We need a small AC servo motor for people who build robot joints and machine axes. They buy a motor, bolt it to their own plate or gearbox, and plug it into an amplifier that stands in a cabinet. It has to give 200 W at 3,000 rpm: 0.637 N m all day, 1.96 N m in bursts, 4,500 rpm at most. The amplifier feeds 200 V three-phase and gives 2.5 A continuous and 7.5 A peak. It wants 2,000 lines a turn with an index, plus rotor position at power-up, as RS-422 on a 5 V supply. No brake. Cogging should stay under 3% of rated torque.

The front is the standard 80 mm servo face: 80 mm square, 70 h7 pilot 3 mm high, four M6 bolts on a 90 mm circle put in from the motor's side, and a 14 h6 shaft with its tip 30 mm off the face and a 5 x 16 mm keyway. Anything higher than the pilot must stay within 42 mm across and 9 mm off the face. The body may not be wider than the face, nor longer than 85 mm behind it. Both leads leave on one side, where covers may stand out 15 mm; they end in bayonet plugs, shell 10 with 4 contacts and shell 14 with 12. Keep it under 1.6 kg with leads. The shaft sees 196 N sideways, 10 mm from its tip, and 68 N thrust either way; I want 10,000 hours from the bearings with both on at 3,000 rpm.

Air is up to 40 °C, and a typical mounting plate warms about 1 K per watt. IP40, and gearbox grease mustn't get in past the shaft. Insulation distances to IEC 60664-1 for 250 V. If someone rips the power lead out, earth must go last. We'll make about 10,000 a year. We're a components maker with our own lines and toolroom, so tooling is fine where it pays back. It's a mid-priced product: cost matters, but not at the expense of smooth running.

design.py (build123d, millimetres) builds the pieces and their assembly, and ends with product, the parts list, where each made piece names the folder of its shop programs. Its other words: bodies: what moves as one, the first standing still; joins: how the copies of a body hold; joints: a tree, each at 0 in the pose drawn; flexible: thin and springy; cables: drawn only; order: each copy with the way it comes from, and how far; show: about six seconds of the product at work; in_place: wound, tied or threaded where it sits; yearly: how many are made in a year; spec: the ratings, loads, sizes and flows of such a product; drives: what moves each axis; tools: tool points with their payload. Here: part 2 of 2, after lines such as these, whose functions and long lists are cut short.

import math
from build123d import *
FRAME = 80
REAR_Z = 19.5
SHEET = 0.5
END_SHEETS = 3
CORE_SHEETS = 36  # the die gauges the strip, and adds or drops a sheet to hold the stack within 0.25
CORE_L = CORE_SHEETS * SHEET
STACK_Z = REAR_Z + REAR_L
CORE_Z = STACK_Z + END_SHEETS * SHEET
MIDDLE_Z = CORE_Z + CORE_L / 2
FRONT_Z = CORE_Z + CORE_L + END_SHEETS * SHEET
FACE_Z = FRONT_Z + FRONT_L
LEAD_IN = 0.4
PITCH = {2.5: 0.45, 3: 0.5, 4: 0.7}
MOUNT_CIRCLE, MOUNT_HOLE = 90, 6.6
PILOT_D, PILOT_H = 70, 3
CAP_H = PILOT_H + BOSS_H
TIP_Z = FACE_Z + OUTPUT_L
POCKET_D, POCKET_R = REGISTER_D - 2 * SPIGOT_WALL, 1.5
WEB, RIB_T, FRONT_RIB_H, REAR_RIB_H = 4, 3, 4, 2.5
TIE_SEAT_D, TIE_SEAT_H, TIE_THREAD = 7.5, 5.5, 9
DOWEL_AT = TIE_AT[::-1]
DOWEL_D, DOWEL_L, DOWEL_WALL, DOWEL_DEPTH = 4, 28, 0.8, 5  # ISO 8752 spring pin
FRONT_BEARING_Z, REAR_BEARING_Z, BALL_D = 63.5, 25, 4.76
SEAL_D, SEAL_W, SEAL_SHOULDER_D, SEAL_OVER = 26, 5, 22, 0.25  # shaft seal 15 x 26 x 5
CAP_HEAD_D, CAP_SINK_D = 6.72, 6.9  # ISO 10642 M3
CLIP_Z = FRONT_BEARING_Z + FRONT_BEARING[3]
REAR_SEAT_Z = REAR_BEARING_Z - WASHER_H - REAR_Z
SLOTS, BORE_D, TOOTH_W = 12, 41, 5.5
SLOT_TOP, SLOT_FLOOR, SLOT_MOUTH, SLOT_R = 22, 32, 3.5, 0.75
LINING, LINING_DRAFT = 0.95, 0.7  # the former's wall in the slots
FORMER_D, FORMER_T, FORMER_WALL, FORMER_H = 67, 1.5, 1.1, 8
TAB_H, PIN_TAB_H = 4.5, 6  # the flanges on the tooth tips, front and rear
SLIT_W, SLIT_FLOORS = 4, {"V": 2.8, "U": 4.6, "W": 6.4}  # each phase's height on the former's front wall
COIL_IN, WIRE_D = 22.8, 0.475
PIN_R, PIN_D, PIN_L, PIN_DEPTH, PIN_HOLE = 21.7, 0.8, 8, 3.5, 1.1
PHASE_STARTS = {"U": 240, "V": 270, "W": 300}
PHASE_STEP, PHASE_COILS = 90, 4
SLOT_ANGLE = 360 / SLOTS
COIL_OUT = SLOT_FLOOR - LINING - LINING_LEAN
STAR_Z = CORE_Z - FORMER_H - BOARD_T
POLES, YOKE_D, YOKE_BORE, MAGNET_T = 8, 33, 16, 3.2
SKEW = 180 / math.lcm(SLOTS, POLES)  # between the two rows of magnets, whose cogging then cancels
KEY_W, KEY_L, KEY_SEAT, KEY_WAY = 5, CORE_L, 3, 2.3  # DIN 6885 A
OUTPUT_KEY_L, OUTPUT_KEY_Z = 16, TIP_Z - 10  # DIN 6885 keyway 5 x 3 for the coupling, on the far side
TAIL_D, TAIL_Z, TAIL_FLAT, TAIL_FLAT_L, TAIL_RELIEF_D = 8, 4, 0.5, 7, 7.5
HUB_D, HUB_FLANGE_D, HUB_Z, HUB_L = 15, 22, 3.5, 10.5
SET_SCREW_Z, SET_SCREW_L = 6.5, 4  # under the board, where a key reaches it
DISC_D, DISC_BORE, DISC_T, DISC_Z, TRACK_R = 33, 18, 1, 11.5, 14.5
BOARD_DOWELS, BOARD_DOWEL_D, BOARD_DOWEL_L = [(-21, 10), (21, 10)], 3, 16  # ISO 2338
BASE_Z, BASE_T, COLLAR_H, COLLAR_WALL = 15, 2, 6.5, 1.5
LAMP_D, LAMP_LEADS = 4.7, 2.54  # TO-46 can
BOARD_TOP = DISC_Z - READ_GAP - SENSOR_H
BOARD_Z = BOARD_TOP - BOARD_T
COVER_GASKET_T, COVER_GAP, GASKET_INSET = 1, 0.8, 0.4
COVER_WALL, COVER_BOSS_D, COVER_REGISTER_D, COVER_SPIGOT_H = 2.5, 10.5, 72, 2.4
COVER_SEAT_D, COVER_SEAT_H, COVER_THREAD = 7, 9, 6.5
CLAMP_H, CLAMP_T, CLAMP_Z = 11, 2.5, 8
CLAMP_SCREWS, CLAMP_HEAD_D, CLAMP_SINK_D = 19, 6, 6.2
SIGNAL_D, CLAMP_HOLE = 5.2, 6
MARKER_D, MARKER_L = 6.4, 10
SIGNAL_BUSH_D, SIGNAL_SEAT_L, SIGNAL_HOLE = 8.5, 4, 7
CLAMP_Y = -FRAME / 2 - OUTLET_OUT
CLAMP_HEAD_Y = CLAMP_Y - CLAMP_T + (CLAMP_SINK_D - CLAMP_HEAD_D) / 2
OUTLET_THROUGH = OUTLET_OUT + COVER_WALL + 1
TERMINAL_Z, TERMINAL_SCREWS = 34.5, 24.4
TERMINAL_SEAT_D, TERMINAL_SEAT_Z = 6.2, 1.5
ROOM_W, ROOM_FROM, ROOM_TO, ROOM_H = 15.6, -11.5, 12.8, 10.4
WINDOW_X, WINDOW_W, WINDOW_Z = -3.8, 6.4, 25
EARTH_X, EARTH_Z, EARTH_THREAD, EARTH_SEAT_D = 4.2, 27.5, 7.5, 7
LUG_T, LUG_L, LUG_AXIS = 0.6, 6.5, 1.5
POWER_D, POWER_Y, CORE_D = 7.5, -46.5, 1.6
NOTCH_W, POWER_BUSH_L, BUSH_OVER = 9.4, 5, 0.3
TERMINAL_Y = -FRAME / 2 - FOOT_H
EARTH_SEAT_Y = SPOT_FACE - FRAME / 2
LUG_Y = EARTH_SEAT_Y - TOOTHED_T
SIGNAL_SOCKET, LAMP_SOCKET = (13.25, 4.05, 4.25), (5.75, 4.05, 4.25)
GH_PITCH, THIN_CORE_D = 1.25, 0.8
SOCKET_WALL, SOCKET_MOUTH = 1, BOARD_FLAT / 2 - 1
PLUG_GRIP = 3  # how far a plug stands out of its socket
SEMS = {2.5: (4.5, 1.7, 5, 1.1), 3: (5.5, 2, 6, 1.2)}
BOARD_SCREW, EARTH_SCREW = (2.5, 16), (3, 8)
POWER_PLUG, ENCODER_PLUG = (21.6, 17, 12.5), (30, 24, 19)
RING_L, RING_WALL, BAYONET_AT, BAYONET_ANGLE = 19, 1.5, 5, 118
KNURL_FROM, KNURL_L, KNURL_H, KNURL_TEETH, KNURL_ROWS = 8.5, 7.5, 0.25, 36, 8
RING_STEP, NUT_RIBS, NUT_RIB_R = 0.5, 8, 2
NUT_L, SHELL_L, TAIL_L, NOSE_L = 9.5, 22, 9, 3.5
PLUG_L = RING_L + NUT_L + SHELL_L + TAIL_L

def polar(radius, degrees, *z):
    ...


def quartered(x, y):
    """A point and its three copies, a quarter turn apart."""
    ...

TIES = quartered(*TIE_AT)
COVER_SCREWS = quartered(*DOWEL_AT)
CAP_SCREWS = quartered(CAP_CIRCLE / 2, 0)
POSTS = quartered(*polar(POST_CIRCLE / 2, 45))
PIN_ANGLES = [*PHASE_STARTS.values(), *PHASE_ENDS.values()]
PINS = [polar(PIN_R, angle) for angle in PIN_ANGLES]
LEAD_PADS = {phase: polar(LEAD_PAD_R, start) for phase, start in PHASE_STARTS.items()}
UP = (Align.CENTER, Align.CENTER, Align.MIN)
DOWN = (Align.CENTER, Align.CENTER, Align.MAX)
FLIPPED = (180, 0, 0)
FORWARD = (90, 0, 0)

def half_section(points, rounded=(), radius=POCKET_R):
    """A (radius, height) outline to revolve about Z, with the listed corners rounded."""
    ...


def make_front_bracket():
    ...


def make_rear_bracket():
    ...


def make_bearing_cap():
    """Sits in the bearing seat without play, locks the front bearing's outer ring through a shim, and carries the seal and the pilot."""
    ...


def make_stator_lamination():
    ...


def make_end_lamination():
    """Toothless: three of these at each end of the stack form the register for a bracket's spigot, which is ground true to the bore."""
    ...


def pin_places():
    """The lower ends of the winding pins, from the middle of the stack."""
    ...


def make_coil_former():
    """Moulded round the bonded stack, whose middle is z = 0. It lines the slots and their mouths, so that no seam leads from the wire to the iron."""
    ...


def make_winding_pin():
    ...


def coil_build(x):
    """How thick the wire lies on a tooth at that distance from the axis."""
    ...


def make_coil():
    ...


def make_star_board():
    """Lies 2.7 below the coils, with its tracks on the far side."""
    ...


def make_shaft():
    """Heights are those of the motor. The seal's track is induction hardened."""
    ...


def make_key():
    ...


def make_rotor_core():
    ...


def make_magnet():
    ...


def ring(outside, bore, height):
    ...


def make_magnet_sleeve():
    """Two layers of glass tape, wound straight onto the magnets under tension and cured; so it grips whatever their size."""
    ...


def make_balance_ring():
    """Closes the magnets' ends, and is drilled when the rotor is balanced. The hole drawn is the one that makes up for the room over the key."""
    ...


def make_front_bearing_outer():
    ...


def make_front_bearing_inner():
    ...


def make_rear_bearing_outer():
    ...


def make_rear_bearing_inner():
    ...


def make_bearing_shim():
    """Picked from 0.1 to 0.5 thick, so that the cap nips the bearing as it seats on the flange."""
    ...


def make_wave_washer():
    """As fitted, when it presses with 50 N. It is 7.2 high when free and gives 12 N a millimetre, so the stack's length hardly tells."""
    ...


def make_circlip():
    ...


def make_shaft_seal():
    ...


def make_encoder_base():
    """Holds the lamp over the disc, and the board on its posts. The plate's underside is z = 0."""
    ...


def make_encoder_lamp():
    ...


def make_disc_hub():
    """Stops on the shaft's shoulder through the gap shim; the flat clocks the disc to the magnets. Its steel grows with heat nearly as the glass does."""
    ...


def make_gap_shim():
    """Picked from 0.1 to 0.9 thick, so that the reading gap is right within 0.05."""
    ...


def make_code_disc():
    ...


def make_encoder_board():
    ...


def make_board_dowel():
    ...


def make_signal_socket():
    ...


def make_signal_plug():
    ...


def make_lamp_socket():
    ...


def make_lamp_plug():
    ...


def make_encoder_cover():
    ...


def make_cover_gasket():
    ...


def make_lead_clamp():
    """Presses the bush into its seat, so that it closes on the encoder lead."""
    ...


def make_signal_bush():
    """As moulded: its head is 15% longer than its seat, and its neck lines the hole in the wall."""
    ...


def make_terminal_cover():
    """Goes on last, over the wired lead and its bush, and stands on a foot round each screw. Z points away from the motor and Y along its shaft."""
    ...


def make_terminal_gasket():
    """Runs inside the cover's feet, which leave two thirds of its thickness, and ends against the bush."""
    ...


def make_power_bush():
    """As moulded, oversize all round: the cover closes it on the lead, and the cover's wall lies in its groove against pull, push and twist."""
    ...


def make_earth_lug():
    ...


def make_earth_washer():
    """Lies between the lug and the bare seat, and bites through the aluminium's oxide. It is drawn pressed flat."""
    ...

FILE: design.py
def plug_body(plug, contacts):
    """Insert, ribbed nut and backshell of a round plug. It mates along +Z, and the ring's mouth is z = 0."""
    ring_d, shell_d, insert_d = plug
    shell, nut, core = shell_d / 2, shell_d / 2 + 0.8, ring_d / 2 - RING_WALL
    with BuildPart() as body:
        revolve(half_section([(0, NOSE_L), (insert_d / 2, NOSE_L), (insert_d / 2, -KNURL_FROM), (core, -KNURL_FROM), (core, -RING_L),
                              (nut + 1, -RING_L), (nut + 1, -RING_L - 1.5), (nut, -RING_L - 1.5), (nut, -RING_L - NUT_L), (shell, -RING_L - NUT_L - 1),
                              (0.9 * shell, TAIL_L - PLUG_L), (0.6 * shell, -PLUG_L), (0, -PLUG_L)], rounded=(1, 11), radius=0.8), Axis.Z)
        with Locations((0, 0, -RING_L - 1)):
            with PolarLocations(nut + 0.9 - NUT_RIB_R, NUT_RIBS):
                Cylinder(NUT_RIB_R, NUT_L - 2.5, align=DOWN)
                with Locations((0, 0, 2.5 - NUT_L)):
                    Cone(NUT_RIB_R / 2, NUT_RIB_R, 1.4, align=DOWN)
        with Locations((insert_d / 2, 0, NOSE_L - 1)):
            Box(1.6, 2, NOSE_L + KNURL_FROM, align=DOWN)
        with Locations((0, 0, NOSE_L)):
            for radius, count in contacts:
                with PolarLocations(radius, count, 45):
                    Cylinder(1.1, KNURL_FROM, align=DOWN, mode=Mode.SUBTRACT)
    return body.part


def diamond_knurl(radius):
    """A band of raised diamonds, KNURL_L long, that hangs from z = 0."""
    def node(column, row):
        raised = (column + row) % 2 == 0 and 0 < row < KNURL_ROWS
        return polar(radius if raised else radius - KNURL_H, column * 180 / KNURL_TEETH, -row * KNURL_L / KNURL_ROWS)

    facets = [[node(column, row) for column in range(2 * KNURL_TEETH)] for row in (0, KNURL_ROWS)]
    for column in range(2 * KNURL_TEETH):
        for row in range(KNURL_ROWS):
            a, b, c, d = node(column, row), node(column + 1, row), node(column + 1, row + 1), node(column, row + 1)
            facets += [[a, b, c], [a, c, d]] if (column + row) % 2 else [[a, b, d], [b, c, d]]
    return Solid(Shell([Face(Wire.make_polygon(facet)) for facet in facets]))


def plug_ring(plug):
    """The coupling ring, with its knurl, the step behind it, and the three countersunk holes in which the bayonet pins show."""
    radius = plug[0] / 2 - KNURL_H - 0.1
    with BuildPart() as coupling:
        Cylinder(radius, KNURL_FROM + KNURL_L, align=DOWN)
        chamfer(coupling.edges().group_by(Axis.Z)[-1], LEAD_IN)
        Cylinder(radius - RING_STEP, RING_L, align=DOWN)
        with Locations((0, 0, -BAYONET_AT)):
            with PolarLocations(radius, 3, BAYONET_ANGLE):
                with Locations(Rot(0, 90, 0)):
                    CounterSinkHole(1.1, 1.5, depth=2 * RING_WALL, counter_sink_angle=90)
        with Locations((0, 0, -KNURL_FROM)):
            add(diamond_knurl(plug[0] / 2))
        Cylinder(plug[0] / 2 - RING_WALL, RING_L, align=DOWN, mode=Mode.SUBTRACT)
    return coupling.part


def make_power_plug():
    return plug_body(POWER_PLUG, [(3, 4)])


def make_power_plug_ring():
    return plug_ring(POWER_PLUG)


def make_encoder_plug():
    return plug_body(ENCODER_PLUG, [(2.4, 3), (6.4, 9)])


def make_encoder_plug_ring():
    return plug_ring(ENCODER_PLUG)


def make_lead_marker():
    return ring(MARKER_D, SIGNAL_D + LEAD_IN, MARKER_L)


def make_dowel():
    """As fitted; it is 4.5 across when free. It clocks the stack, and earths it by pressing on every sheet and both brackets."""
    with BuildPart() as dowel:
        Cylinder(DOWEL_D / 2, DOWEL_L)
        chamfer(dowel.edges().filter_by(GeomType.CIRCLE), LEAD_IN)
        Hole(DOWEL_D / 2 - DOWEL_WALL)
        Box(DOWEL_D, 0.3, DOWEL_L, align=(Align.MIN, Align.CENTER, Align.CENTER), mode=Mode.SUBTRACT)
    return dowel.part


def shank(size, length):
    with BuildPart() as thread:
        Cylinder(size / 2, length, align=DOWN)
        chamfer(thread.edges().group_by(Axis.Z)[0], 0.12 * size)
    return thread.part


def hex_socket(key, depth):
    with BuildPart() as recess:
        with BuildSketch():
            RegularPolygon(key / 2, 6, major_radius=False)
        extrude(amount=-depth)
    return recess.part


def cross_recess(across, depth):
    with BuildPart() as recess:
        with BuildSketch():
            Rectangle(across, across / 4)
            Rectangle(across / 4, across)
            RegularPolygon(across / 3, 4)
        extrude(amount=-depth)
        Cone(across / 5, across / 2, depth, align=DOWN, mode=Mode.INTERSECT)
    return recess.part


def cap_screw(size, length, head_d, key):
    with BuildPart() as screw:
        Cylinder(head_d / 2, size, align=UP)
        chamfer(screw.edges().group_by(Axis.Z)[-1], size / 10)
        add(shank(size, length))
        with Locations((0, 0, size)):
            add(hex_socket(key, 0.55 * size), mode=Mode.SUBTRACT)
    return screw.part


def sems_screw(size, length):
    """A pan head on a spring washer and a plain washer, whose underside is z = 0."""
    head_d, head_h, washer_d, under = SEMS[size]
    with BuildPart() as screw:
        with Locations((0, 0, under)):
            Cylinder(head_d / 2, head_h, align=UP)
            add(shank(size, length))
        fillet(screw.edges().group_by(Axis.Z)[-1], head_h / 2)
        Cylinder(head_d / 2 - 0.1, under, align=UP)
        Cylinder(washer_d / 2, 0.5, align=UP)
        with Locations((0, 0, under + head_h)):
            add(cross_recess(size, 0.6 * head_h), mode=Mode.SUBTRACT)
    return screw.part


def sunk_screw(size, length, head_d, recess):
    with BuildPart() as screw:
        Cone(size / 2, head_d / 2, (head_d - size) / 2, align=DOWN)
        add(shank(size, length))
        add(recess, mode=Mode.SUBTRACT)
    return screw.part


def make_tie_bolt():
    return cap_screw(4, 40, 7, 3)


def make_cover_screw():
    return cap_screw(3, 16, 5.5, 2.5)


def make_terminal_screw():
    return cap_screw(3, 6, 5.5, 2.5)


def make_board_screw():
    return sems_screw(*BOARD_SCREW)


def make_earth_screw():
    return sems_screw(*EARTH_SCREW)


def make_cap_screw():
    return sunk_screw(3, 8, CAP_HEAD_D, hex_socket(2, 1.3))


def make_clamp_screw():
    return sunk_screw(3, 6, CLAMP_HEAD_D, cross_recess(3.6, 1.7))


def make_set_screw():
    with BuildPart() as screw:
        add(shank(3, SET_SCREW_L))
        add(hex_socket(1.5, 1.5), mode=Mode.SUBTRACT)
    return screw.part


ROTOR_AT = Rot(0, 0, 90)
MARKER_AT = Pos(-44, -22, 36.5) * Rot(-93, -7, 0)
POWER_PLUG_AT = Pos(91.5, 15, POWER_PLUG[0] / 2 - 0.3) * Rot(0, 0, -27) * Rot(0, 94, 0)
ENCODER_PLUG_AT = Pos(122, 106, ENCODER_PLUG[0] / 2) * Rot(0, 0, -6) * Rot(0, 90, 0)
SIGNAL_SOCKET_AT = Location((0, -SOCKET_MOUTH, BOARD_TOP + SIGNAL_SOCKET[2] / 2))
LAMP_SOCKET_AT = Location((SOCKET_MOUTH, 0, BOARD_TOP + LAMP_SOCKET[2] / 2), (0, 0, 90))
TERMINAL_AT = Location((0, TERMINAL_Y, TERMINAL_Z), FORWARD)
MAGNET_PLACES = [(z, k * 360 / POLES + side * SKEW / 2) for z, side in ((MIDDLE_Z, 1), (CORE_Z, -1)) for k in range(POLES)]
END_SHEET_ZS = [start + k * SHEET for start in (STACK_Z, CORE_Z + CORE_L) for k in range(END_SHEETS)]

if __name__ == "__main__":
    lamination, end_lamination = make_stator_lamination(), make_end_lamination()
    coil, winding_pin, board_dowel = make_coil(), make_winding_pin(), make_board_dowel()
    rotor_core, magnet, balance_ring = make_rotor_core(), make_magnet(), make_balance_ring()
    tie_bolt, cover_screw, board_screw = make_tie_bolt(), make_cover_screw(), make_board_screw()
    bearing_cap_screw, terminal_screw, clamp_screw = make_cap_screw(), make_terminal_screw(), make_clamp_screw()
    assembly = Compound(children=[
        Location((0, 0, FRONT_Z)) * make_front_bracket(),  # Front bracket-1
        Location((0, 0, FACE_Z)) * make_bearing_cap(),  # Bearing cap-1
        *[Location((x, y, FACE_Z + PILOT_H - (CAP_SINK_D - CAP_HEAD_D) / 2)) * bearing_cap_screw for x, y in CAP_SCREWS],  # Cap screw
        Location((0, 0, FACE_Z + CAP_H - SEAL_W)) * make_shaft_seal(),  # Shaft seal-1
        Location((0, 0, FRONT_BEARING_Z)) * make_front_bearing_outer(),  # Front bearing outer-1
        Location((0, 0, FRONT_BEARING_Z)) * make_front_bearing_inner(),  # Front bearing inner-1
        Location((0, 0, CLIP_Z)) * make_bearing_shim(),  # Bearing shim-1
        Location((0, 0, CLIP_Z)) * make_circlip(),  # Circlip-1
        ROTOR_AT * make_shaft(),  # Shaft-1
        ROTOR_AT * Location((YOKE_BORE / 2 - KEY_SEAT, 0, MIDDLE_Z)) * make_key(),  # Key-1
        ROTOR_AT * Location((0, 0, MIDDLE_Z)) * rotor_core,  # Rotor core-1
        ROTOR_AT * Location((0, 0, MIDDLE_Z), FLIPPED) * rotor_core,  # Rotor core-2
        *[Location((0, 0, z), (0, 0, angle)) * magnet for z, angle in MAGNET_PLACES],  # Magnet
        Location((0, 0, CORE_Z)) * make_magnet_sleeve(),  # Magnet sleeve-1
        ROTOR_AT * Location((0, 0, CORE_Z + CORE_L)) * balance_ring,  # Balance ring-1
        ROTOR_AT * Location((0, 0, CORE_Z), FLIPPED) * balance_ring,  # Balance ring-2
        *[Location((0, 0, CORE_Z + k * SHEET)) * lamination for k in range(CORE_SHEETS)],  # Stator lamination
        *[Location((0, 0, z)) * end_lamination for z in END_SHEET_ZS],  # End lamination
        Location((0, 0, MIDDLE_Z)) * make_coil_former(),  # Coil former-1
        *[Location((x, y, MIDDLE_Z + z)) * winding_pin for x, y, z in pin_places()],  # Winding pin
        *[Location((0, 0, MIDDLE_Z), (0, 0, k * SLOT_ANGLE)) * coil for k in range(SLOTS)],  # Coil
        Location((0, 0, STAR_Z)) * make_star_board(),  # Star board-1
        Location((*DOWEL_AT, MIDDLE_Z)) * make_dowel(),  # Dowel-1
        Location((0, 0, REAR_Z)) * make_rear_bracket(),  # Rear bracket-1
        Location((0, 0, REAR_BEARING_Z)) * make_rear_bearing_outer(),  # Rear bearing outer-1
        Location((0, 0, REAR_BEARING_Z)) * make_rear_bearing_inner(),  # Rear bearing inner-1
        Location((0, 0, REAR_Z + REAR_SEAT_Z)) * make_wave_washer(),  # Wave washer-1
        *[Location((x, y, REAR_Z + TIE_SEAT_H), FLIPPED) * tie_bolt for x, y in TIES],  # Tie bolt
        *[Location((x, y, REAR_Z + WEB - BOARD_DOWEL_L)) * board_dowel for x, y in BOARD_DOWELS],  # Board dowel
        Location((0, 0, BASE_Z)) * make_encoder_base(),  # Encoder base-1
        Location((0, TRACK_R, BASE_Z + BASE_T)) * make_encoder_lamp(),  # Encoder lamp-1
        Location((0, 0, HUB_Z + HUB_L)) * make_gap_shim(),  # Gap shim-1
        ROTOR_AT * Location((0, 0, HUB_Z)) * make_disc_hub(),  # Disc hub-1
        Location((0, 0, DISC_Z)) * make_code_disc(),  # Code disc-1
        ROTOR_AT * Location((TAIL_D / 2 - TAIL_FLAT + SET_SCREW_L, 0, SET_SCREW_Z), (0, 90, 0)) * make_set_screw(),  # Set screw-1
        Location((0, 0, BOARD_Z)) * make_encoder_board(),  # Encoder board-1
        *[Location((x, y, BOARD_Z), FLIPPED) * board_screw for x, y in POSTS],  # Board screw
        SIGNAL_SOCKET_AT * make_signal_socket(),  # Signal socket-1
        SIGNAL_SOCKET_AT * make_signal_plug(),  # Signal plug-1
        LAMP_SOCKET_AT * make_lamp_socket(),  # Lamp socket-1
        LAMP_SOCKET_AT * make_lamp_plug(),  # Lamp plug-1
        Location((0, 0, REAR_Z - COVER_GASKET_T)) * make_cover_gasket(),  # Cover gasket-1
        Location() * make_encoder_cover(),  # Encoder cover-1
        *[Location((x, y, COVER_SEAT_H), FLIPPED) * cover_screw for x, y in COVER_SCREWS],  # Cover screw
        Location((0, CLAMP_Y + SIGNAL_SEAT_L, CLAMP_Z), FORWARD) * make_signal_bush(),  # Signal bush-1
        Location((0, CLAMP_Y, CLAMP_Z), FORWARD) * make_lead_clamp(),  # Lead clamp-1
        Location((-CLAMP_SCREWS / 2, CLAMP_HEAD_Y, CLAMP_Z), FORWARD) * clamp_screw,  # Clamp screw-1
        Location((CLAMP_SCREWS / 2, CLAMP_HEAD_Y, CLAMP_Z), (90, 0, 35)) * clamp_screw,  # Clamp screw-2
        Location((EARTH_X, EARTH_SEAT_Y, EARTH_Z), FORWARD) * make_earth_washer(),  # Earth washer-1
        Location((EARTH_X, LUG_Y, EARTH_Z), FORWARD) * make_earth_lug(),  # Earth lug-1
        Location((EARTH_X, LUG_Y - LUG_T, EARTH_Z), FORWARD) * make_earth_screw(),  # Earth screw-1
        Location((0, -FRAME / 2, TERMINAL_Z), FORWARD) * make_terminal_gasket(),  # Terminal gasket-1
        TERMINAL_AT * make_terminal_cover(),  # Terminal cover-1
        *[Location((side * TERMINAL_SCREWS / 2, TERMINAL_Y - TERMINAL_SEAT_Z, TERMINAL_Z), FORWARD) * terminal_screw for side in (-1, 1)],  # Terminal screw
        TERMINAL_AT * make_power_bush(),  # Power bush-1
        POWER_PLUG_AT * make_power_plug(),  # Power plug-1
        POWER_PLUG_AT * make_power_plug_ring(),  # Power plug ring-1
        ENCODER_PLUG_AT * make_encoder_plug(),  # Encoder plug-1
        ENCODER_PLUG_AT * make_encoder_plug_ring(),  # Encoder plug ring-1
        MARKER_AT * Location((0, 0, -MARKER_L / 2)) * make_lead_marker(),  # Lead marker-1
    ])


def copies(piece, count):
    return [f"{piece}-{k + 1}" for k in range(count)]


def made(piece, material, finish, **more):
    return {piece: {"folder": piece.lower().replace(" ", "_"), "material": material, "finish": finish, **more}}


def sems(size, length, grams):
    return {"bought": f"pan head screw with captive spring and plain washers JIS B 1188 M{size}x{length}", "material": "steel", "finish": "zinc steel", "grams": grams,
            "threads": [{"male": True, "d": size, "pitch": PITCH[size], "from": [0, 0, 0], "to": [0, 0, SEMS[size][-1] - length]}]}


def put(names, way, travel):
    return {"put": [names] if isinstance(names, str) else names, "from": list(way), "travel": travel}


def cable(d, finish, *stations):
    """A lead on the frame. Each station is a point, or a point and the way the lead runs there."""
    return {"d": d, "finish": finish, "through": [["frame", *map(list, s if len(s) == 2 else [s])] for s in stations]}


def plug_tail(place):
    return (place * Pos(0, 0, -PLUG_L)).position, place.z_axis.direction


def coil_end_z(radius, side):
    return MIDDLE_Z + side * (CORE_L / 2 + FORMER_T + coil_build(radius))


def crossover(phase, start):
    """The wire from one coil of a phase to the next: out through a slit, round the former's wall at its phase's own height, and in again."""
    z, radius = CORE_Z + CORE_L + SLIT_FLOORS[phase] + WIRE_D / 2, SLOT_FLOOR - LINING + FORMER_WALL + WIRE_D
    out = [(COIL_OUT - 2, 0, min(z, coil_end_z(COIL_OUT - 2, 1))), (COIL_OUT - WIRE_D, 0.5, z), (radius - WIRE_D, 2, z), *((radius, angle, z) for angle in (4, 8, 15, 25, 35))]
    way = out + [(radius, PHASE_STEP / 2, z)] + [(r, PHASE_STEP - angle, height) for r, angle, height in out[::-1]]
    return cable(WIRE_D, "copper", *[polar(r, start + angle, height) for r, angle, height in way])


def coil_lead(angle):
    """The end of a phase, which the winder wraps round its pin."""
    z = CORE_Z - PIN_TAB_H - WIRE_D
    return cable(WIRE_D, "copper", polar(COIL_IN + 2, angle, coil_end_z(COIL_IN + 2, -1)), polar(COIL_IN + 0.7, angle, z + 0.2), polar(PIN_R + PIN_D / 2, angle, z - 0.3))


def phase_core(phase, side, colour):
    """Runs from the jacket through the bracket's notch to its pad, where its stripped end is soldered through the board."""
    x, y, z, bend = WINDOW_X + side * (CORE_D + 0.2), POWER_Y - 0.8, WINDOW_Z + 1.5 * CORE_D, 3 * CORE_D
    start, pad = Vector(x, -POCKET_D / 2, z), Vector(*LEAD_PADS[phase], STAR_Z - CORE_D / 2)
    way = (pad - start - Vector(0, bend / 2, 0)).normalized()
    return cable(CORE_D, f"{colour} plastic", ((side * 1.9, y, JACKET_END_Z), BELOW), ((x, y, z + bend), BELOW), ((x, y + bend, z), BEHIND), (start, BEHIND),
                 (start + Vector(0, bend / 2, 0) + way * bend / 2, way), (pad, way))


def earth_core():
    """Laid in a full turn between the phase cores and the motor's side, so that it is the last core to go taut."""
    bend, first, last = 3 * CORE_D, POWER_Y + CORE_D, LUG_Y - LUG_AXIS
    x, z, ways = EARTH_X - bend, JACKET_END_Z - 1.5 * bend, (BELOW, LEFT, ABOVE, RIGHT)
    turn = [((x + dx, first + (last - first) * k / len(ways), z - dz), way) for k, ((dx, dz), way) in enumerate(zip(quartered(bend, 0), ways))]
    return cable(CORE_D, "green plastic", ((CORE_D, first, JACKET_END_Z), BELOW), *turn, ((EARTH_X, last, z), BELOW), ((EARTH_X, last, EARTH_Z + LUG_L), BELOW))


def signal_core(pin, colour):
    """Its loop lets the cover come off far enough for a finger to reach the plug."""
    place = pin - (len(SIGNAL_COLOURS) - 1) / 2
    x, back, bend = place * GH_PITCH, -SOCKET_MOUTH - PLUG_GRIP, 3 * THIN_CORE_D
    low, high = COVER_WALL + THIN_CORE_D, SIGNAL_SOCKET_AT.position.Z
    return cable(THIN_CORE_D, f"{colour} plastic", ((0.45 * place, CLAMP_Y + OUTLET_THROUGH, CLAMP_Z + 0.45 * (-1) ** pin), BEHIND),
                 ((0.9 * x, back - 3 * bend, low + bend), BELOW), ((x, back - 2 * bend, low), BEHIND), ((x, back - bend, low + bend), ABOVE),
                 ((x, back - bend, high - bend), ABOVE), ((x, back, high), BEHIND))


def lamp_lead(side, colour):
    top, low, mouth = BASE_Z + BASE_T + 1.2, LAMP_SOCKET_AT.position.Z, SOCKET_MOUTH + PLUG_GRIP
    return cable(THIN_CORE_D, f"{colour} plastic", ((0.25, TRACK_R + side * LAMP_LEADS / 2, top), RIGHT), (12, 9 + side, top), ((mouth, side * GH_PITCH / 2, top), RIGHT),
                 ((mouth + (top - low) / 2, side * GH_PITCH / 2, (top + low) / 2), BELOW), ((mouth, side * GH_PITCH / 2, low), LEFT))


ABOVE, BELOW, BEFORE, BEHIND, RIGHT, LEFT = (0, 0, 1), (0, 0, -1), (0, -1, 0), (0, 1, 0), (1, 0, 0), (-1, 0, 0)
SIGNAL_COLOURS = ("red", "black", "blue", "brown", "purple", "green", "yellow", "white")  # 5 V, 0 V, A+, A-, B-, B+, Z-, Z+
JACKET_END_Z = TERMINAL_Z + ROOM_TO - POWER_BUSH_L
ROTOR_CORES, MAGNETS, BALANCE_RINGS = copies("Rotor core", 2), copies("Magnet", len(MAGNET_PLACES)), copies("Balance ring", 2)
WINDING_PINS, BOARD_DOWEL_COPIES = copies("Winding pin", len(PINS)), copies("Board dowel", len(BOARD_DOWELS))
STACK = copies("End lamination", END_SHEETS) + copies("Stator lamination", CORE_SHEETS) + copies("End lamination", 2 * END_SHEETS)[END_SHEETS:]
POWER_CONNECTOR = "Trim Trio bayonet plug, shell 10, 4 contacts, 250 V 13 A"
ENCODER_CONNECTOR = "Trim Trio bayonet plug, shell 14, 12 contacts"

product = {
    "name": "AC servo motor, 80 mm frame, 200 W",
    "yearly": 10000,
    "pieces": {
        **made("Front bracket", "aluminium A380", "black paint"),
        **made("Rear bracket", "aluminium A380", "black paint"),
        **made("Encoder cover", "aluminium A380", "black paint"),
        **made("Bearing cap", "aluminium 6061-T6", "aluminium"),
        **made("Stator lamination", "electrical steel M400-50A", "black paint"),  # the strip comes with insulating bonding varnish on both sides
        **made("End lamination", "electrical steel M400-50A", "black paint"),  # the strip comes with insulating bonding varnish on both sides
        **made("Coil former", "PPS-GF40", "#c9b58c plastic"),
        **made("Star board", "FR4", "green plastic"),  # a laminate with a glass point of 170 C
        **made("Shaft", "steel C45", "steel"),
        **made("Rotor core", "sintered steel", "steel"),
        **made("Balance ring", "brass C360", "brass"),
        **made("Encoder base", "PBT-GF30", "dark grey plastic"),
        **made("Disc hub", "stainless steel 430", "stainless steel"),
        **made("Encoder board", "FR4", "green plastic"),
        **made("Cover gasket", "rubber NBR", "black rubber"),  # 50 Shore A
        **made("Lead clamp", "zinc", "black paint"),
        **made("Signal bush", "rubber NBR", "black rubber"),
        **made("Terminal cover", "PBT-GF30 V0", "black plastic"),
        **made("Terminal gasket", "foam", "black rubber"),  # closed-cell NBR, self-adhesive on one side
        **made("Power bush", "rubber NBR", "black rubber"),
        "Coil": {"bought": "enamelled copper winding wire 0.475, grade 2, 180 C, 64 turns", "material": "copper", "finish": "copper", "grams": 6.6},
        "Magnet": {"bought": "NdFeB N38SH arc magnet R19.7 x r16.5 x 13 x 9", "material": "steel", "finish": "nickel", "grams": 2.7},
        "Magnet sleeve": {"bought": "resin-impregnated glass banding tape 18 x 0.15, class H, two layers", "material": "glass", "finish": "#b9a36b plastic", "grams": 1.2},
        "Winding pin": {"bought": "tinned terminal pin 0.8 x 8", "material": "phosphor bronze", "finish": "tin", "grams": 0.04},
        "Front bearing outer": {"bought": "BEARING 6002"},
        "Front bearing inner": {"bought": "BEARING 6002"},
        "Rear bearing outer": {"bought": "BEARING 6001"},
        "Rear bearing inner": {"bought": "BEARING 6001"},
        "Bearing shim": {"bought": "shim ring 25 x 32 x 0.3", "material": "steel", "finish": "steel", "grams": 0.7},
        "Gap shim": {"bought": "shim ring DIN 988 8 x 14 x 0.5", "material": "steel", "finish": "steel", "grams": 0.4},
        "Wave washer": {"bought": "crest-to-crest wave spring for a bore of 28, three turns, free height 7.2, 50 N at 3.2", "material": "spring steel", "finish": "blackened steel", "grams": 1.4, "flexible": True},
        "Circlip": {"bought": "circlip DIN 471 15 x 1", "material": "spring steel", "finish": "blackened steel", "grams": 0.7, "flexible": True},
        "Shaft seal": {"bought": "rotary shaft lip seal 15 x 26 x 5", "material": "rubber NBR", "finish": "black rubber", "grams": 3},
        "Key": {"bought": "parallel key DIN 6885 A 5 x 5 x 18", "material": "steel C45", "finish": "steel", "grams": 3.3},
        "Dowel": {"bought": "slotted spring pin ISO 8752 4 x 28", "material": "spring steel", "finish": "steel", "grams": 1.7},
        "Board dowel": {"bought": f"ISO2338 {BOARD_DOWEL_D}x{BOARD_DOWEL_L}"},
        "Code disc": {"bought": "glass code disc 33 x 18 x 1, 2000 lines, index and 8-pole tracks", "material": "glass", "finish": "clear", "grams": 1.5},
        "Encoder lamp": {"bought": "infrared LED 850 nm 20 mA, TO-46 with lens", "material": "steel", "finish": "brass", "grams": 0.3},  # a gilt Kovar can with a glass lens
        "Signal socket": {"bought": "JST SM08B-GHS-TB socket", "material": "PA6", "finish": "white plastic", "grams": 0.3},
        "Signal plug": {"bought": "JST GHR-08V-S plug", "material": "PA6", "finish": "white plastic", "grams": 0.2},
        "Lamp socket": {"bought": "JST SM02B-GHS-TB socket", "material": "PA6", "finish": "white plastic", "grams": 0.1},
        "Lamp plug": {"bought": "JST GHR-02V-S plug", "material": "PA6", "finish": "white plastic", "grams": 0.1},
        "Earth lug": {"bought": "crimp ring terminal M3", "material": "copper", "finish": "tin", "grams": 0.2},
        "Earth washer": {"bought": "toothed lock washer DIN 6797 A 3.2", "material": "spring steel", "finish": "zinc steel", "grams": 0.05},
        "Power plug": {"bought": POWER_CONNECTOR, "material": "PA6", "finish": "black plastic", "grams": 18},
        "Power plug ring": {"bought": POWER_CONNECTOR, "material": "brass", "finish": "nickel", "grams": 14},
        "Encoder plug": {"bought": ENCODER_CONNECTOR, "material": "PA6", "finish": "black plastic", "grams": 32},
        "Encoder plug ring": {"bought": ENCODER_CONNECTOR, "material": "brass", "finish": "nickel", "grams": 20},
        "Lead marker": {"bought": "clear cable marker sleeve 5.6 x 6.4 x 10", "material": "PVC", "finish": "clear", "grams": 0.1},
        "Board screw": sems(*BOARD_SCREW, grams=0.8),
        "Earth screw": sems(*EARTH_SCREW, grams=0.8),
        # These six go in with medium-strength thread locker.
        "Tie bolt": {"bought": "ISO4762 M4x40", "finish": "blackened steel"},
        "Cover screw": {"bought": "ISO4762 M3x16", "finish": "blackened steel"},
        "Terminal screw": {"bought": "ISO4762 M3x6", "finish": "blackened steel"},
        "Cap screw": {"bought": "ISO10642 M3x8"},
        "Set screw": {"bought": "ISO4026 M3x4"},
        "Clamp screw": {"bought": "countersunk cross-recess screw JIS B 1111 M3x6", "material": "steel", "finish": "nickel", "grams": 0.4,
                        "threads": [{"male": True, "d": 3, "pitch": PITCH[3], "from": [0, 0, -1.5], "to": [0, 0, -6]}]},
    },
    "bodies": {
        "frame": ["Front bracket-1"],
        "rotor": ["Shaft-1", "Key-1", *ROTOR_CORES, *MAGNETS, "Magnet sleeve-1", *BALANCE_RINGS, "Front bearing inner-1", "Rear bearing inner-1",
                  "Circlip-1", "Gap shim-1", "Disc hub-1", "Code disc-1", "Set screw-1"],
    },
    "joins": [
        *[[upper, lower, "glue"] for lower, upper in zip(STACK, STACK[1:])],  # bonding varnish
        *[["Coil former-1", name, "overmould"] for name in copies("Stator lamination", CORE_SHEETS) + WINDING_PINS],
        *[[name, "Coil former-1", "glue"] for name in copies("Coil", SLOTS)],  # impregnating varnish
        ["Star board-1", "Coil former-1", "glue"],
        *[[name, "Star board-1", "solder"] for name in WINDING_PINS],
        *[[name, "Shaft-1", "glue"] for name in ROTOR_CORES + BALANCE_RINGS],  # retaining compound for 180 C; the key carries the torque
        *[[name, ROTOR_CORES[k // POLES], "glue"] for k, name in enumerate(MAGNETS)],  # heat-cured epoxy; north and south face out in turn
        *[["Magnet sleeve-1", name, "glue"] for name in MAGNETS],  # the tape's own resin
        ["Front bearing inner-1", "Shaft-1", "press"],
        ["Rear bearing inner-1", "Shaft-1", "press"],
        ["Shaft seal-1", "Bearing cap-1", "press"],
        ["Bearing cap-1", "Front bracket-1", "press"],
        *[[name, "Rear bracket-1", "press"] for name in BOARD_DOWEL_COPIES],
        *[["Dowel-1", name, "press"] for name in ("Front bracket-1", *STACK, "Rear bracket-1")],
        ["Encoder lamp-1", "Encoder base-1", "glue"],
        ["Code disc-1", "Disc hub-1", "glue"],  # on the flange's face only, with an elastic glue
        ["Signal socket-1", "Encoder board-1", "solder"],
        ["Lamp socket-1", "Encoder board-1", "solder"],
        ["Signal plug-1", "Signal socket-1", "press"],  # latched
        ["Lamp plug-1", "Lamp socket-1", "press"],  # latched
        ["Terminal gasket-1", "Terminal cover-1", "glue"],
    ],
    "joints": [{"name": "shaft", "type": "hinge", "on": "frame", "moves": "rotor", "at": [0, 0, FRONT_BEARING_Z], "axis": ABOVE}],
    "drives": [{"joint": "shaft", "by": [f"Stator lamination-{CORE_SHEETS // 2}", "Magnet-1"], "rated": 0.637, "peak": 1.96, "speed": 4500 * 6, "brake": False}],
    "tools": [{"on": "Shaft-1", "at": [0, 0, TIP_Z], "payload_kg": 7}],  # the rated thrust on the shaft, 68 N

    # Rails, both from the servo amplifier in its cabinet, which has the mains fuses, the current limit, the overload trip, the contactor and the stop circuit:
    #   200 V three-phase PWM, 2.2 A rated and 6.8 A peak: power plug, lead of 4 x 0.75 mm2 with ETFE cores for 150 C, star board, four coils a phase, star point.
    #   The earth core ends on its own screw and toothed washer, on a bare spot face of the rear bracket; the dowel bonds the stack to it, and the tie bolts the front bracket.
    #   5 V, 0.2 A: encoder plug, lead of four pairs (supply, A, B, Z), signal plug, encoder board; the board feeds the lamp with 17 mA at most.
    #   That lead's screen is earthed at the amplifier.
    # There is no brake and no fan: 32 W from the hot copper and 7 W from iron and bearings leave through the stack and the flange.
    # On a plate of 1 K/W in air of 40 C the frame reaches 80 C; the encoder's chips are rated for 120 C and more.
    "cables": [
        cable(POWER_D, "black rubber", ((0, POWER_Y, JACKET_END_Z), ABOVE), ((0, POWER_Y, 55), ABOVE), (-3.5, -47, 64), (-11, -48, 67), (-21, -48, 64),
              (-32, -45.5, 59.5), (-43, -38, 54), (-54, -28, 50.5), (-64, -12, 44), (-70, 12, 31), (-70, 32, 20), (-63, 50, 11.5), (-35, 70, 6), (5, 72, 11),
              plug_tail(POWER_PLUG_AT)),
        *[phase_core(*core) for core in zip(PHASE_STARTS, (-1, 0, 1), ("red", "white", "black"))],
        earth_core(),
        *[coil_lead(angle) for angle in PIN_ANGLES],
        *[crossover(phase, start + k * PHASE_STEP) for phase, start in PHASE_STARTS.items() for k in range(PHASE_COILS - 1)],
        *[signal_core(pin, colour) for pin, colour in enumerate(SIGNAL_COLOURS)],
        cable(SIGNAL_D, "black rubber", ((0, CLAMP_Y + OUTLET_THROUGH, CLAMP_Z), BEFORE),
              ((0, CLAMP_Y - CLAMP_T, CLAMP_Z), BEFORE), (-0.5, -51, 10), (-2.5, -53.5, 13.5), (-6.5, -55, 17.5), (-15.5, -54, 24), (-25, -50, 30), (-34.5, -43, 34.5),
              (-41, -33, 36.5), (-44, -22, 36.5), (-44.5, -8, 35), (-44.5, 30, 30), (-34, 75, 22), (5, 108, 16), plug_tail(ENCODER_PLUG_AT)),
        lamp_lead(1, "red"),
        lamp_lead(-1, "black"),
    ],
    "order": [
        {"group": "rotor", "steps": [
            {"put": ["Shaft-1"]},
            put(BALANCE_RINGS[0], BELOW, 65),
            put("Key-1", BEHIND, 15),
            *[put(name, BELOW, 60) for name in ROTOR_CORES],  # they slide, so the key's round nose turns them into line
            *[put(name, polar(1, angle, 0), 15) for name, (_, angle) in zip(MAGNETS, MAGNET_PLACES)],
            put(BALANCE_RINGS[1], BELOW, 45),
            {"put": ["Magnet sleeve-1"], "in_place": "wound"},
            # The cured rotor is balanced on its bearing seats to G2.5, 1.7 g mm, by drilling the two rings, with a half key in the output keyway (ISO 21940-32).
            put(["Rear bearing inner-1", "Rear bearing outer-1"], BELOW, 35),
        ]},
        {"group": "stator", "steps": [
            {"put": STACK[:1]},
            *[put(name, ABOVE, 5) for name in STACK[1:]],  # stacked on a mandrel in the bore and a pin in the dowel hole, and baked under load; then the registers are ground
            put("Coil former-1", ABOVE, 45),  # moulded on
            put(WINDING_PINS, BELOW, 15),  # they stand in the same mould
            put("Dowel-1", ABOVE, 30),
            {"put": copies("Coil", SLOTS), "in_place": "wound"},
            put("Star board-1", BELOW, 20),  # with the power lead's three phase cores soldered in; then the stator is varnished
        ]},
        {"group": "rear", "steps": [{"put": ["Rear bracket-1"]}, put(BOARD_DOWEL_COPIES, BELOW, 20)]},
        {"group": "cap", "steps": [{"put": ["Bearing cap-1"]}, put("Shaft seal-1", ABOVE, 15)]},
        {"group": "lamp", "steps": [{"put": ["Encoder base-1"]}, put("Encoder lamp-1", ABOVE, 15)]},
        # The hub is screwed to a master arbor as it will be to the shaft, and the disc is centred on it by its track, to 0.003, and clocked to the set screw.
        {"group": "disc", "steps": [{"put": ["Disc hub-1"]}, put("Code disc-1", BELOW, 15)]},
        {"group": "reader", "steps": [{"put": ["Encoder board-1"]}, put(["Signal socket-1", "Lamp socket-1"], ABOVE, 15)]},
        {"group": "terminal", "steps": [{"put": ["Terminal cover-1"]}, put("Terminal gasket-1", BEHIND, 15)]},
        {"put": ["Front bracket-1"]},
        put("@rotor", BELOW, 80),
        put(["Front bearing inner-1", "Front bearing outer-1"], ABOVE, 50),
        put("Circlip-1", ABOVE, 40),
        put("Bearing shim-1", ABOVE, 40),
        put("@cap", ABOVE, 40),
        put(copies("Cap screw", 4), ABOVE, 40),
        # From here on the motor stands flange down, so that what comes from below rests in place until it is screwed.
        # A centre holds the shaft's tail, and the stator slides down two guide rods of 4.2 in the tie bolts' threads, which keep it 0.4 off the magnets.
        put("@stator", BELOW, 70),
        put("Wave washer-1", BELOW, 30),
        put("@rear", BELOW, 45),
        put(copies("Tie bolt", 4), BELOW, 65),
        put("@lamp", BELOW, 25),
        put("Gap shim-1", BELOW, 20),
        put("@disc", BELOW, 20),
        put("Set screw-1", BEHIND, 45),
        put("@reader", BELOW, 20),
        put(copies("Board screw", 4), BELOW, 25),
        put("Lamp plug-1", RIGHT, 25),
        put("Signal plug-1", BEFORE, 25),  # its lead is threaded through clamp, bush, cover and gasket before the contacts go in
        put("Cover gasket-1", BELOW, 25),
        put("Encoder cover-1", BELOW, 25),
        put(copies("Cover screw", 4), BELOW, 30),
        put("Signal bush-1", BEFORE, 15),
        put("Lead clamp-1", BEFORE, 15),
        put(copies("Clamp screw", 2), BEFORE, 15),
        put("Earth washer-1", BEFORE, 15),
        put("Earth lug-1", BEFORE, 15),
        put("Earth screw-1", BEFORE, 15),
        put("Power bush-1", BEFORE, 15),  # comes threaded on the power lead
        put("@terminal", BEFORE, 20),
        put(copies("Terminal screw", 2), BEFORE, 25),
        put("Lead marker-1", LEFT, 20),  # threaded along the encoder lead
        put(["Power plug-1", "Power plug ring-1"], ABOVE, 40),
        put(["Encoder plug-1", "Encoder plug ring-1"], ABOVE, 40),
    ],
    "show": [
        {"move": {"shaft": 90}, "seconds": 0.8},
        {"move": {"shaft": 180}, "seconds": 0.8},
        {"move": {"shaft": -180}, "seconds": 1.4},
        {"move": {"shaft": 1080}, "seconds": 3, "steady": True},
    ],
    "spec": {
        "grams": 1400,
        "volts": 200,
        "watts": 200,
        "ip": 40,
        "mates": [["Front bracket-1", f"PCD {MOUNT_CIRCLE}"]],
        "loads": [{"joint": "shaft", "newton_metres": 1.96}, {"on": "Shaft-1", "newtons": 196, "way": RIGHT, "at": [0, 0, OUTPUT_KEY_Z]}],
    },
}
